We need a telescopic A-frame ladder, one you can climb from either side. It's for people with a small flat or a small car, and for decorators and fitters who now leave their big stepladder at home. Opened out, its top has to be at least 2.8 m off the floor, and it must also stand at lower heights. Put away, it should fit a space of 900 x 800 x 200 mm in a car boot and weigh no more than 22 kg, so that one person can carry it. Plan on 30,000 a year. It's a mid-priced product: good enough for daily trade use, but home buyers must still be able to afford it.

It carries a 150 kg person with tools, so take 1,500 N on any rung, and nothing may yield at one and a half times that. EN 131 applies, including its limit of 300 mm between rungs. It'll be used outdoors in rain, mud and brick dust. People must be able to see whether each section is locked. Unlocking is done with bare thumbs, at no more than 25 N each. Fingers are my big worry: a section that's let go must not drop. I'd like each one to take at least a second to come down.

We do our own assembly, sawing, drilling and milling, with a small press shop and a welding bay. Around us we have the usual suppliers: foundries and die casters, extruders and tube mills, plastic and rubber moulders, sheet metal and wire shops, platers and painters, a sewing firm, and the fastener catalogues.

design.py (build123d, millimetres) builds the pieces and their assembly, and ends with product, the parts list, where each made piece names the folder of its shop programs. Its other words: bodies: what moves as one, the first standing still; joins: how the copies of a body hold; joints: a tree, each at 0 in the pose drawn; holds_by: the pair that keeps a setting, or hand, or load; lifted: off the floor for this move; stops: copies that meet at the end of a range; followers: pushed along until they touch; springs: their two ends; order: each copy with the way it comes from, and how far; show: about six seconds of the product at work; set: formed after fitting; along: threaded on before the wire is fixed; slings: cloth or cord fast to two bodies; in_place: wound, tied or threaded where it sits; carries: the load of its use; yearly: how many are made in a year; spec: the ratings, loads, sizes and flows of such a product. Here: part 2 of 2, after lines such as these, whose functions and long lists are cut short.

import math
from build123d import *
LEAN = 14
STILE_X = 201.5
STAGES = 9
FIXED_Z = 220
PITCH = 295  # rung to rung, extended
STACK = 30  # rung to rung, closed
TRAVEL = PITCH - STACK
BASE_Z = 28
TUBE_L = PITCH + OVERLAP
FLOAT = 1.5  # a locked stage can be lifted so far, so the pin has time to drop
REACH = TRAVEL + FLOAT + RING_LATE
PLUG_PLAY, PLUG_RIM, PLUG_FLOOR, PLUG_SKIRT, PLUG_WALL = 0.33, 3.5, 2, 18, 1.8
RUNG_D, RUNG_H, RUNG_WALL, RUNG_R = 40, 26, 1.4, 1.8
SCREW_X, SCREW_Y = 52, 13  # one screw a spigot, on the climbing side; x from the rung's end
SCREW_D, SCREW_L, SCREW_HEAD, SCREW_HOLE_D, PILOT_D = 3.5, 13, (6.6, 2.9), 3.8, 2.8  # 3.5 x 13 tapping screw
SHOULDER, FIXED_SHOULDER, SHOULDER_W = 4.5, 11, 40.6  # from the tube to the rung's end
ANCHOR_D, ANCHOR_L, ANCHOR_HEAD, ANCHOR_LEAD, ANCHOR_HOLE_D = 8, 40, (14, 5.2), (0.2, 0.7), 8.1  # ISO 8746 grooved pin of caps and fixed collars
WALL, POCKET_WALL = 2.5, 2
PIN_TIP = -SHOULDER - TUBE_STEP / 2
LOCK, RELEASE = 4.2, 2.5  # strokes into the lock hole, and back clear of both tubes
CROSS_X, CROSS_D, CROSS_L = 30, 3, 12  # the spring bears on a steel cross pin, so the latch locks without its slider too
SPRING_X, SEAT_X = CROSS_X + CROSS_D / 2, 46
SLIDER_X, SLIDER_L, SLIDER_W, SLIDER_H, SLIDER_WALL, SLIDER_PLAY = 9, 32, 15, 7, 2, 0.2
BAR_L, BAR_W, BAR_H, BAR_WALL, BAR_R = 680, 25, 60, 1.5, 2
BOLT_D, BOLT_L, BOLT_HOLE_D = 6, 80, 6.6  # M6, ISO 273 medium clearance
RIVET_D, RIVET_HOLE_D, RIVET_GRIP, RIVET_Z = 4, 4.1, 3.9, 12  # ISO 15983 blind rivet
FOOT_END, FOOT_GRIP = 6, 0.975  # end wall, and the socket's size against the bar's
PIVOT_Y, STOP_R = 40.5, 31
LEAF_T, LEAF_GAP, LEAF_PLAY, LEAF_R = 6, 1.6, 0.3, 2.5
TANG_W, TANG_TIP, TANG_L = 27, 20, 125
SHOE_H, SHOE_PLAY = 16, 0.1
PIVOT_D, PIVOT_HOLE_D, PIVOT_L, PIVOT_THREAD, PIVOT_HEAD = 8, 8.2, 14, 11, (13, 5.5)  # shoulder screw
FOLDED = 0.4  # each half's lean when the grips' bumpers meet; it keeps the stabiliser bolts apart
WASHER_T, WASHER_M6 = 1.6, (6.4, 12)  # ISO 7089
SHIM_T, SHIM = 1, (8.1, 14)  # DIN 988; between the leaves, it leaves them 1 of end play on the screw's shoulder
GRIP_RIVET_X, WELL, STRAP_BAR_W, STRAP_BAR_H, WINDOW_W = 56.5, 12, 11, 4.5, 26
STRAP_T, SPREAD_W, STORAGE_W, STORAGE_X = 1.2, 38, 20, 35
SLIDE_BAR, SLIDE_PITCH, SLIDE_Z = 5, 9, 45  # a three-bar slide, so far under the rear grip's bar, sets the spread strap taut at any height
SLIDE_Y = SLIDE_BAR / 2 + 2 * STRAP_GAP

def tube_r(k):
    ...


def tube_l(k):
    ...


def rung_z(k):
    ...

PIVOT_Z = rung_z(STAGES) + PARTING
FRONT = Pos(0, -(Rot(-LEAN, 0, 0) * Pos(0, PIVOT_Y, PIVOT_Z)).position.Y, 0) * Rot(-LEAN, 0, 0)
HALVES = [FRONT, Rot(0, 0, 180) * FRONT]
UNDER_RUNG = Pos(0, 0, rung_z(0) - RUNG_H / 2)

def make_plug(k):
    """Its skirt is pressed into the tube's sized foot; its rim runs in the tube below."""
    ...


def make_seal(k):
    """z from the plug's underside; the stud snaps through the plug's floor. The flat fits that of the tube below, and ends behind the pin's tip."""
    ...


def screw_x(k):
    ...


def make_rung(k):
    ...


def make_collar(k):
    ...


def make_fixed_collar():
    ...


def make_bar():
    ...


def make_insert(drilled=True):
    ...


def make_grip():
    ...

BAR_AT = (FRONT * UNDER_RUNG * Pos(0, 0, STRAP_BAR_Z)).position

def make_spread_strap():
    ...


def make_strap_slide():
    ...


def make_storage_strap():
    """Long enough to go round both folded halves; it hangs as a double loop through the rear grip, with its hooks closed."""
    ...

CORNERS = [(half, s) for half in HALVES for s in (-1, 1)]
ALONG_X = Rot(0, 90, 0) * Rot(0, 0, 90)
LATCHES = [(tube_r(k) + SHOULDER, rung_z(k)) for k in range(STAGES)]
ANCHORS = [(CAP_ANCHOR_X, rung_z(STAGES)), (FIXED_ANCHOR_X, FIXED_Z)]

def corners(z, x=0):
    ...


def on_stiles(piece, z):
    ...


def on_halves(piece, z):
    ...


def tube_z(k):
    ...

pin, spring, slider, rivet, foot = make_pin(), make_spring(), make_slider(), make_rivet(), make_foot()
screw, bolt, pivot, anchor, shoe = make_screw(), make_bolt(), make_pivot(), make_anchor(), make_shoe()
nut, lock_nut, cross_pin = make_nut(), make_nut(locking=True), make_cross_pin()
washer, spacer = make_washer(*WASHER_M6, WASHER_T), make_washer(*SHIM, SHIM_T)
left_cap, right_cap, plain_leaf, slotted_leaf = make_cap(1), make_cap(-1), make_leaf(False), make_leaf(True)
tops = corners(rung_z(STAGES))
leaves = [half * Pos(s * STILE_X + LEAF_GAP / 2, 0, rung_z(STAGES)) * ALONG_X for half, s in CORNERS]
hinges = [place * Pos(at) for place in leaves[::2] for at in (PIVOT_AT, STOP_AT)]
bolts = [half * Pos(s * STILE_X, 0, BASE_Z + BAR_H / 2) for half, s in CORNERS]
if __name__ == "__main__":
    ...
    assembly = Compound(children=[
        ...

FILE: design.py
        *on_stiles(make_plug(2), tube_z(2)),  # Plug 2
        *on_stiles(make_plug(3), tube_z(3)),  # Plug 3
        *on_stiles(make_plug(4), tube_z(4)),  # Plug 4
        *on_stiles(make_plug(5), tube_z(5)),  # Plug 5
        *on_stiles(make_plug(6), tube_z(6)),  # Plug 6
        *on_stiles(make_plug(7), tube_z(7)),  # Plug 7
        *on_stiles(make_plug(8), tube_z(8)),  # Plug 8
        *on_stiles(make_plug(9), tube_z(9)),  # Plug 9

        *on_stiles(make_seal(1), tube_z(1) - PLUG_RIM),  # Seal 1
        *on_stiles(make_seal(2), tube_z(2) - PLUG_RIM),  # Seal 2
        *on_stiles(make_seal(3), tube_z(3) - PLUG_RIM),  # Seal 3
        *on_stiles(make_seal(4), tube_z(4) - PLUG_RIM),  # Seal 4
        *on_stiles(make_seal(5), tube_z(5) - PLUG_RIM),  # Seal 5
        *on_stiles(make_seal(6), tube_z(6) - PLUG_RIM),  # Seal 6
        *on_stiles(make_seal(7), tube_z(7) - PLUG_RIM),  # Seal 7
        *on_stiles(make_seal(8), tube_z(8) - PLUG_RIM),  # Seal 8
        *on_stiles(make_seal(9), tube_z(9) - PLUG_RIM),  # Seal 9
        *on_stiles(make_fixed_collar(), FIXED_Z),  # Fixed collar
        *on_stiles(make_collar(0), rung_z(0)),  # Collar 0
        *on_stiles(make_collar(1), rung_z(1)),  # Collar 1
        *on_stiles(make_collar(2), rung_z(2)),  # Collar 2
        *on_stiles(make_collar(3), rung_z(3)),  # Collar 3
        *on_stiles(make_collar(4), rung_z(4)),  # Collar 4
        *on_stiles(make_collar(5), rung_z(5)),  # Collar 5
        *on_stiles(make_collar(6), rung_z(6)),  # Collar 6
        *on_stiles(make_collar(7), rung_z(7)),  # Collar 7
        *on_stiles(make_collar(8), rung_z(8)),  # Collar 8
        *[place * left_cap for place in tops[::2]],  # Left cap
        *[place * right_cap for place in tops[1::2]],  # Right cap
        *on_halves(make_rung(-1), FIXED_Z),  # Fixed rung
        *on_halves(make_rung(0), rung_z(0)),  # Rung 0
        *on_halves(make_rung(1), rung_z(1)),  # Rung 1
        *on_halves(make_rung(2), rung_z(2)),  # Rung 2
        *on_halves(make_rung(3), rung_z(3)),  # Rung 3
        *on_halves(make_rung(4), rung_z(4)),  # Rung 4
        *on_halves(make_rung(5), rung_z(5)),  # Rung 5
        *on_halves(make_rung(6), rung_z(6)),  # Rung 6
        *on_halves(make_rung(7), rung_z(7)),  # Rung 7
        *on_halves(make_rung(8), rung_z(8)),  # Rung 8
        *on_halves(make_rung(9), rung_z(9)),  # Top rung
        *[place * ALONG_X * pin for x, z in LATCHES for place in corners(z, x + PIN_TIP)],  # Lock pin
        *[place * ALONG_X * spring for x, z in LATCHES for place in corners(z, x + SPRING_X)],  # Lock spring
        *[place * Rot(90, 0, 0) * cross_pin for x, z in LATCHES for place in corners(z, x + CROSS_X)],  # Cross pin
        *[place * ALONG_X * anchor for x, z in ANCHORS for place in corners(z, x)],  # Anchor pin
        *[place * Rot(-90 * s, 0, 0) * Pos(0, 0, RUNG_D / 2 + SLIDER_PLAY) * slider for x, z in LATCHES for place, (_, s) in zip(corners(z, x), CORNERS)],  # Slider
        *[half * Pos(s * screw_x(k), -SCREW_Y, (FIXED_Z if k < 0 else rung_z(k)) - RUNG_H / 2) * Rot(180, 0, 0) * screw for k in [*range(STAGES + 1), -1] for half, s in CORNERS],  # Rung screw
        *on_stiles(make_insert(), BASE_Z),  # Base insert
        *on_halves(make_bar(), BASE_Z + BAR_H / 2),  # Stabiliser
        *[place * foot for place in corners(0, STILE_X - BAR_L / 2)],  # Foot
        *[place * Rot(90, 0, 0) * Pos(0, 0, tube_r(0) + WASHER_T) * bolt for place in bolts],  # Bolt
        *[place * Rot(turn, 0, 0) * Pos(0, 0, tube_r(0)) * washer for turn in (90, -90) for place in bolts],  # Bolt washer
        *[place * Rot(-90, 0, 0) * Pos(0, 0, tube_r(0) + WASHER_T) * nut for place in bolts],  # Nut
        *[half * Pos(s * STILE_X, y * tube_r(0), BASE_Z + RIVET_Z) * Rot(-90 * y, 0, 0) * rivet for half, s in CORNERS for y in (-1, 1)],  # Base rivet
        *[place * plain_leaf for place in leaves[::2]],  # Hinge leaf
        *[place * slotted_leaf for place in leaves[1::2]],  # Slotted leaf
        *[half * Pos(s * STILE_X, 0, rung_z(STAGES) - TANG_L) * shoe for half, s in CORNERS],  # Leaf shoe
        *[place * Pos(0, 0, LEAF_T - PIVOT_L) * Rot(180, 0, 0) * pivot for place in hinges],  # Pivot screw
        *[place * Pos(0, 0, -SHIM_T) * spacer for place in hinges],  # Thrust washer
        *[place * Pos(0, 0, LEAF_T) * washer for place in hinges],  # Pivot washer
        *[place * Pos(0, 0, LEAF_T + WASHER_T) * lock_nut for place in hinges],  # Pivot nut
        *on_halves(make_grip(), rung_z(0) - RUNG_H / 2),  # Grip
        *[half * UNDER_RUNG * Pos(s * GRIP_RIVET_X, 0, -WALL) * Rot(180, 0, 0) * rivet for half, s in CORNERS],  # Grip rivet
        make_spread_strap(),  # Spread strap-1
        Pos(0, SLIDE_Y - BAR_AT.Y, BAR_AT.Z - SLIDE_Z) * make_strap_slide(),  # Strap slide-1
        Pos(STORAGE_X, 0, 0) * make_storage_strap(),  # Storage strap-1
    ])


TUBES = ["Base tube", *[f"Tube {k}" for k in range(1, STAGES + 1)]]
PLUGS, SEALS = [{k: f"{name} {k}" for k in range(1, STAGES + 1)} for name in ("Plug", "Seal")]
COLLARS, CAPS = [f"Collar {k}" for k in range(STAGES)], ["Left cap", "Right cap"]
LEAVES = ["Hinge leaf", "Slotted leaf"]
RUNGS = [*[f"Rung {k}" for k in range(STAGES)], "Top rung", "Fixed rung"]
SIDES = ("front", "rear")
bodies, joins, joints, stops, followers, springs, order = {}, [], [], [], [], [], []


def made(names, material, finish, **more):
    return {name: {"folder": name.lower().replace(" ", "_"), "material": material, "finish": finish, **more} for name in names}


def way(h, x, y, z):
    """A direction of half h."""
    return list((Rot(HALVES[h].orientation) * Pos(x, y, z)).position)


def put(copies, h, direction, travel, **more):
    return {"put": copies, "from": way(h, *direction), "travel": travel, **more}


def pair(name, h, k=0):
    """The left and the right copy in half h, of a piece that comes four to a rung."""
    return [f"{name}-{4 * k + 2 * h + i}" for i in (1, 2)]


def stage(h, k):
    return f"{SIDES[h]} stage {k}" if 0 < k <= STAGES else f"{SIDES[h]} base"


def rung_ends(h, k):
    """The collars of rung k; the top rung's number is STAGES, and the fixed rung's the next."""
    return [f"{cap}-{h + 1}" for cap in CAPS] if k == STAGES else pair(COLLARS[k] if k < STAGES else "Fixed collar", h)


def latch_parts(h, k):
    """Spring, pin, cross pin and slider, left and right."""
    return list(zip(*[pair(name, h, k) for name in ("Lock spring", "Lock pin", "Cross pin", "Slider")]))


def held_back(h, k):
    """The sliders of rung k are held back while the tubes enter its collars."""
    return {copy: way(h, s * RELEASE, 0, 0) for s, (_, *moving) in zip((1, -1), latch_parts(h, k)) for copy in moving}


def plan_latch(h, k, i):
    """Gives the steps that load a collar."""
    body, collar, (spring, pin, cross_pin, slider) = stage(h, k), rung_ends(h, k)[i], latch_parts(h, k)[i]
    inward, latch = 1 - 2 * i, f"{SIDES[h]} latch {k}{'ab'[i]}"
    at = [list(corners(rung_z(k), tube_r(k) + SHOULDER + x)[2 * h + i].position) for x in (SPRING_X, SEAT_X)]
    bodies[body].append(spring)
    bodies[latch] = [pin, cross_pin, slider]
    joins.extend([[slider, pin, "snap"], [cross_pin, pin, "press"], [collar, pair(TUBES[k], h)[i], "snap"]])
    joints.append({"name": latch, "type": "slide", "on": body, "moves": latch, "at": at[0], "axis": way(h, -inward, 0, 0), "range": [-RELEASE, LOCK]})
    followers.append({"joint": latch, "between": [pin, pair(TUBES[k + 1], h)[i]], "toward": 1})
    springs.append({"copy": spring, "from": [latch, at[0]], "to": [body, at[1]]})
    return [{"put": [collar]}, put([spring], h, (0, 0, 1), 25), put([pin], h, (inward, 0, 0), 75), put([cross_pin], h, (0, -1, 0), 30)]


def plan_anchor(h, k, i):
    """Gives the steps that pin a cap and a leaf to a top tube, or a fixed collar to a base tube."""
    end, anchor, above = rung_ends(h, k)[i], pair("Anchor pin", h, k - STAGES)[i], (0, 0, 1)
    leaf, shoe = f"{LEAVES[i]}-{h + 1}", pair("Leaf shoe", h)[i]
    pinned = put([anchor], h, (1 - 2 * i, 0, 0), 110)
    bodies[stage(h, k)].append(anchor)
    joins.append([anchor, end, "press"])
    if k > STAGES:
        return [{"put": [end]}, put([pair(TUBES[0], h)[i]], h, (0, 0, -1), PITCH + STACK), pinned]
    bodies[stage(h, k)] += [leaf, shoe]
    joins.extend([[shoe, leaf, "press"], [anchor, leaf, "press"]])
    return [{"put": [leaf]}, put([shoe], h, (0, 0, -1), SHOE_H + 5), put([pair(TUBES[k], h)[i]], h, (0, 0, -1), TANG_L + 20), put([end], h, above, 40), pinned]


def plan_rung(h, k):
    """A rung with its collars and latches; the top and the fixed rung have their tubes too."""
    rung, ends, screws = f"{RUNGS[k]}-{h + 1}", rung_ends(h, k), pair("Rung screw", h, k)
    bodies.setdefault(stage(h, k), []).extend([rung, *ends, *screws])
    order.extend({"group": f"{end} with pin", "steps": (plan_latch if k < STAGES else plan_anchor)(h, k, i)} for i, end in enumerate(ends))
    steps = [{"put": [rung]}, *[put([f"@{end} with pin"], h, (s, 0, 0), 70) for s, end in zip((-1, 1), ends)], put(screws, h, (0, 0, -1), 20)]
    if k < STAGES:
        steps.append(put(pair("Slider", h, k), h, (0, -1, 0), 35))
    order.append({"group": f"{rung} with collars", "steps": steps})


def plan_stage(h, k):
    """Stage k slides in the one below it. Gives the steps that add that one from underneath; the plugs go in last, through its feet."""
    name, below = f"{SIDES[h]} lift {k}", (0, 0, -1)
    tubes, outer, plugs, seals = [pair(piece, h) for piece in (TUBES[k], TUBES[k - 1], PLUGS[k], SEALS[k])]
    bodies[stage(h, k)] += tubes + plugs + seals
    for tube, plug, seal in zip(tubes, plugs, seals):
        joins.extend([[plug, tube, "snap"], [seal, plug, "snap"]])
        order.append({"group": f"{plug} with seal", "steps": [{"put": [plug]}, put([seal], h, below, 10)]})
    # The pin holds a stage from TRAVEL to TRAVEL + FLOAT only; the range is that with the sliders held back
    joints.append({"name": name, "type": "slide", "on": stage(h, k - 1 + h), "moves": stage(h, k - h), "at": list((HALVES[h] * Pos(0, 0, rung_z(k - 1))).position),
                   "axis": way(h, 0, 0, 1 - 2 * h), "range": [0, REACH], "holds_by": [tubes[0], pair("Lock pin", h, k - 1)[0]],
                   **({"after": {f"front lift {k}": REACH}} if h else {"lifted": True})})
    stops.append({"joint": name, "at": 0, "between": [rung_ends(h, k)[0], rung_ends(h, k - 1)[0]]})
    stops.append({"joint": name, "at": REACH, "between": [plugs[0], outer[0]]})
    return [put([f"@{RUNGS[k - 1]}-{h + 1} with collars"], h, below, TUBE_L - STACK / 2),
            put(outer if k > 1 else [f"@Fixed rung-{h + 1} with collars"], h, below, TUBE_L - STACK / 2, aside=held_back(h, k - 1)),
            *[put([f"@{plug} with seal"], h, below, tube_l(k - 1) - TUBE_L + STACK + PLUG_SKIRT + 2) for plug in plugs]]

def plan_half(h):
    """Built from the top down; then come the stabiliser and the grip."""
    below, outside, inside = (0, 0, -1), (0, -1, 0), (0, 1, 0)
    bar, grip, feet = f"Stabiliser-{h + 1}", f"Grip-{h + 1}", pair("Foot", h)
    base_rivets, washers = [f"Base rivet-{4 * h + i}" for i in range(1, 5)], pair("Bolt washer", h) + pair("Bolt washer", h, 1)
    for k in range(len(RUNGS)):
        plan_rung(h, k)
    steps = [{"put": [f"@Top rung-{h + 1} with collars"]}]
    for k in range(STAGES, 0, -1):
        steps += plan_stage(h, k)
    steps += [put(pair("Base insert", h), h, below, 75), put(base_rivets[::2], h, outside, 15), put(base_rivets[1::2], h, inside, 15),
              put([bar], h, below, 70), put(washers[:2], h, outside, 10), put(pair("Bolt", h), h, outside, 85), put(washers[2:], h, inside, 15), put(pair("Nut", h), h, inside, 15),
              put(feet[:1], h, (-1, 0, 0), 70), put(feet[1:], h, (1, 0, 0), 70),
              put([grip], h, below, 30), put(pair("Grip rivet", h), h, below, 25)]
    order.append({"group": f"{SIDES[h]} half", "steps": steps})
    bodies[stage(h, 0)] += [bar, grip, *feet, *base_rivets, *washers, *[copy for name in ("Base tube", "Base insert", "Bolt", "Nut", "Grip rivet") for copy in pair(name, h)]]
    bodies[stage(h, STAGES)] += [copy for name in ("Pivot screw", "Thrust washer", "Pivot washer", "Pivot nut") for copy in pair(name, h)]
    joins.extend([foot, bar, "press"] for foot in feet)
    # A blind rivet is upset by its own mandrel, behind the second piece
    joins.extend([rivet, pair("Base insert", h)[i // 2], "stake"] for i, rivet in enumerate(base_rivets))
    joins.extend([rivet, f"Rung 0-{h + 1}", "stake"] for rivet in pair("Grip rivet", h))


def extended(*stages):
    """Lifted until the pins click in."""
    return {f"{side} lift {k}": TRAVEL + FLOAT / 2 for side in SIDES for k in stages}


plan_half(0)
plan_half(1)
bodies["front base"].append("Spread strap-1")
bodies["rear base"] += ["Strap slide-1", "Storage strap-1"]

product = {
    "name": "Telescopic A-frame ladder",
    "yearly": 30000,

    "pieces": {
        **made(TUBES[:-2], "aluminium 6061-T6", "aluminium"),
        **made(TUBES[-2:], "aluminium 7075-T6", "aluminium"),  # they take the hinge's bending; pressed soft, then aged
        **made(PLUGS.values(), "acetal (POM)", "white plastic"),
        **made(SEALS.values(), "rubber NBR", "black rubber"),
        **made(LEAVES, "alloy steel 42CrMo4", "black paint"),  # hardened and tempered
        **made([*COLLARS, *CAPS, "Fixed collar", "Slider", "Grip", "Leaf shoe"], "PA6-GF30", "black plastic"),
        **made(RUNGS, "aluminium 6061-T6", "#969c9a paint"),
        **made(["Stabiliser"], "aluminium 6063-T6", "#969c9a paint"),
        **made(["Lock pin"], "cold-heading steel C10C", "zinc steel"),
        **made(["Lock spring"], "stainless steel 304", "stainless steel"),
        **made(["Base insert"], "PP", "light grey plastic"),
        **made(["Foot"], "rubber EPDM", "black rubber"),
        **made(["Spread strap"], "fabric", "black fabric"),  # polyester webbing
        "Strap slide": {"bought": f"three-bar slide for {SPREAD_W} mm webbing, 1.5 kN, black e-coat", "material": "cold-heading steel C10C", "finish": "black paint"},
        "Storage strap": {"bought": "hook-and-loop strap 20 x 1000", "material": "fabric", "finish": "black fabric"},
        "Rung screw": {"bought": f"TAPPING {SCREW_D}x{SCREW_L}"},
        "Cross pin": {"bought": f"spring pin ISO 8752 {CROSS_D} x {CROSS_L}", "material": "stainless spring steel 301", "finish": "stainless steel"},
        "Anchor pin": {"bought": f"grooved pin ISO 8746 {ANCHOR_D} x {ANCHOR_L}, hardened and tempered", "material": "bolt steel 23MnB4", "finish": "zinc steel"},
        "Bolt": {"bought": f"button head bolt M{BOLT_D} x {BOLT_L}, class 8.8, with locking patch", "material": "bolt steel 23MnB4", "finish": "zinc steel",
                 "threads": [{"male": True, "d": BOLT_D, "pitch": 1, "from": [0, 0, 4 * BOLT_D - BOLT_L], "to": [0, 0, -BOLT_L]}]},
        "Nut": {"bought": f"ISO4032 M{BOLT_D}"},
        "Pivot screw": {"bought": f"shoulder screw {PIVOT_D} x {PIVOT_L}, M{BOLT_D}, class 12.9, black zinc flake", "material": "alloy steel 42CrMo4", "finish": "black paint",
                        "threads": [{"male": True, "d": BOLT_D, "pitch": 1, "from": [0, 0, -PIVOT_L], "to": [0, 0, -PIVOT_L - PIVOT_THREAD]}]},
        "Thrust washer": {"bought": f"shim washer DIN 988 {PIVOT_D} x {SHIM[1]} x {SHIM_T}", "material": "stainless steel 304", "finish": "stainless steel"},
        **{name: {"bought": f"ISO7089 M{BOLT_D}"} for name in ("Pivot washer", "Bolt washer")},
        "Pivot nut": {"bought": f"ISO10511 M{BOLT_D}"},
        **{name: {"bought": "blind rivet ISO 15983 4 x 8", "material": "stainless steel 304", "finish": "stainless steel", "set": True}
           for name in ("Base rivet", "Grip rivet")},
    },
    "bodies": bodies,
    # The spread strap's rear loop is closed by its slide, and the storage strap by its hooks
    "joins": joins + [["Spread strap-1", "Grip-1", "sew"], ["Spread strap-1", "Grip-2", "tie"], ["Storage strap-1", "Grip-2", "tie"]],
    # Opened, the halves rest against the hinges' stops; the strap, pulled taut through its slide, takes the spreading force
    "joints": joints + [{"name": "fold", "type": "hinge", "on": stage(0, STAGES), "moves": stage(1, STAGES), "at": list((FRONT * Pos(0, PIVOT_Y, PIVOT_Z)).position),
                         "axis": [-1, 0, 0], "range": [0, 2 * (LEAN - FOLDED)], "lifted": True, "holds_by": "hand"}],
    "stops": stops + [{"joint": "fold", "at": 0, "between": ["Pivot screw-2", "Slotted leaf-2"]}, {"joint": "fold", "at": 2 * (LEAN - FOLDED), "between": ["Grip-1", "Grip-2"]}],
    "followers": followers,
    "springs": springs,
    "slings": [["Spread strap-1", "front base", "rear base"]],
    "order": order + [{"put": ["@front half"]}, {"put": ["@rear half"], "from": [0, 1, 0], "travel": 80},
                      *[{"put": [f"Thrust washer-{i}", f"Thrust washer-{i + 2}"], "from": [0, 0, 1], "travel": 65} for i in (2, 1)],
                      *[put(pair(f"Pivot {name}", h), h, (x, 0, 0), travel) for h in (0, 1) for name, x, travel in (("screw", -1, 35), ("washer", 1, 15), ("nut", 1, 15))],
                      {"put": ["Spread strap-1"], "in_place": "threaded"}, {"put": ["Strap slide-1"], "along": "Spread strap-1"}, {"put": ["Storage strap-1"], "in_place": "threaded"}],
    # The top stage goes first, so the next rung to lift is always within reach
    "show": [{"move": extended(STAGES), "seconds": 1.5}, {"move": extended(STAGES - 1), "seconds": 1}, {"move": extended(STAGES - 2), "seconds": 1},
             {"move": extended(*range(1, STAGES - 2)), "seconds": 2.5}],
    "carries": [{"on": ["Top rung-1"], "newtons": 1500}],
    "spec": {"size": [BAR_L + 2 * FOOT_END, None, None], "grams": 19100, "loads": [{"on": rung, "newtons": 1500, "way": [0, 0, -1]} for rung in ("Rung 6-1", "Fixed rung-1")]},
}
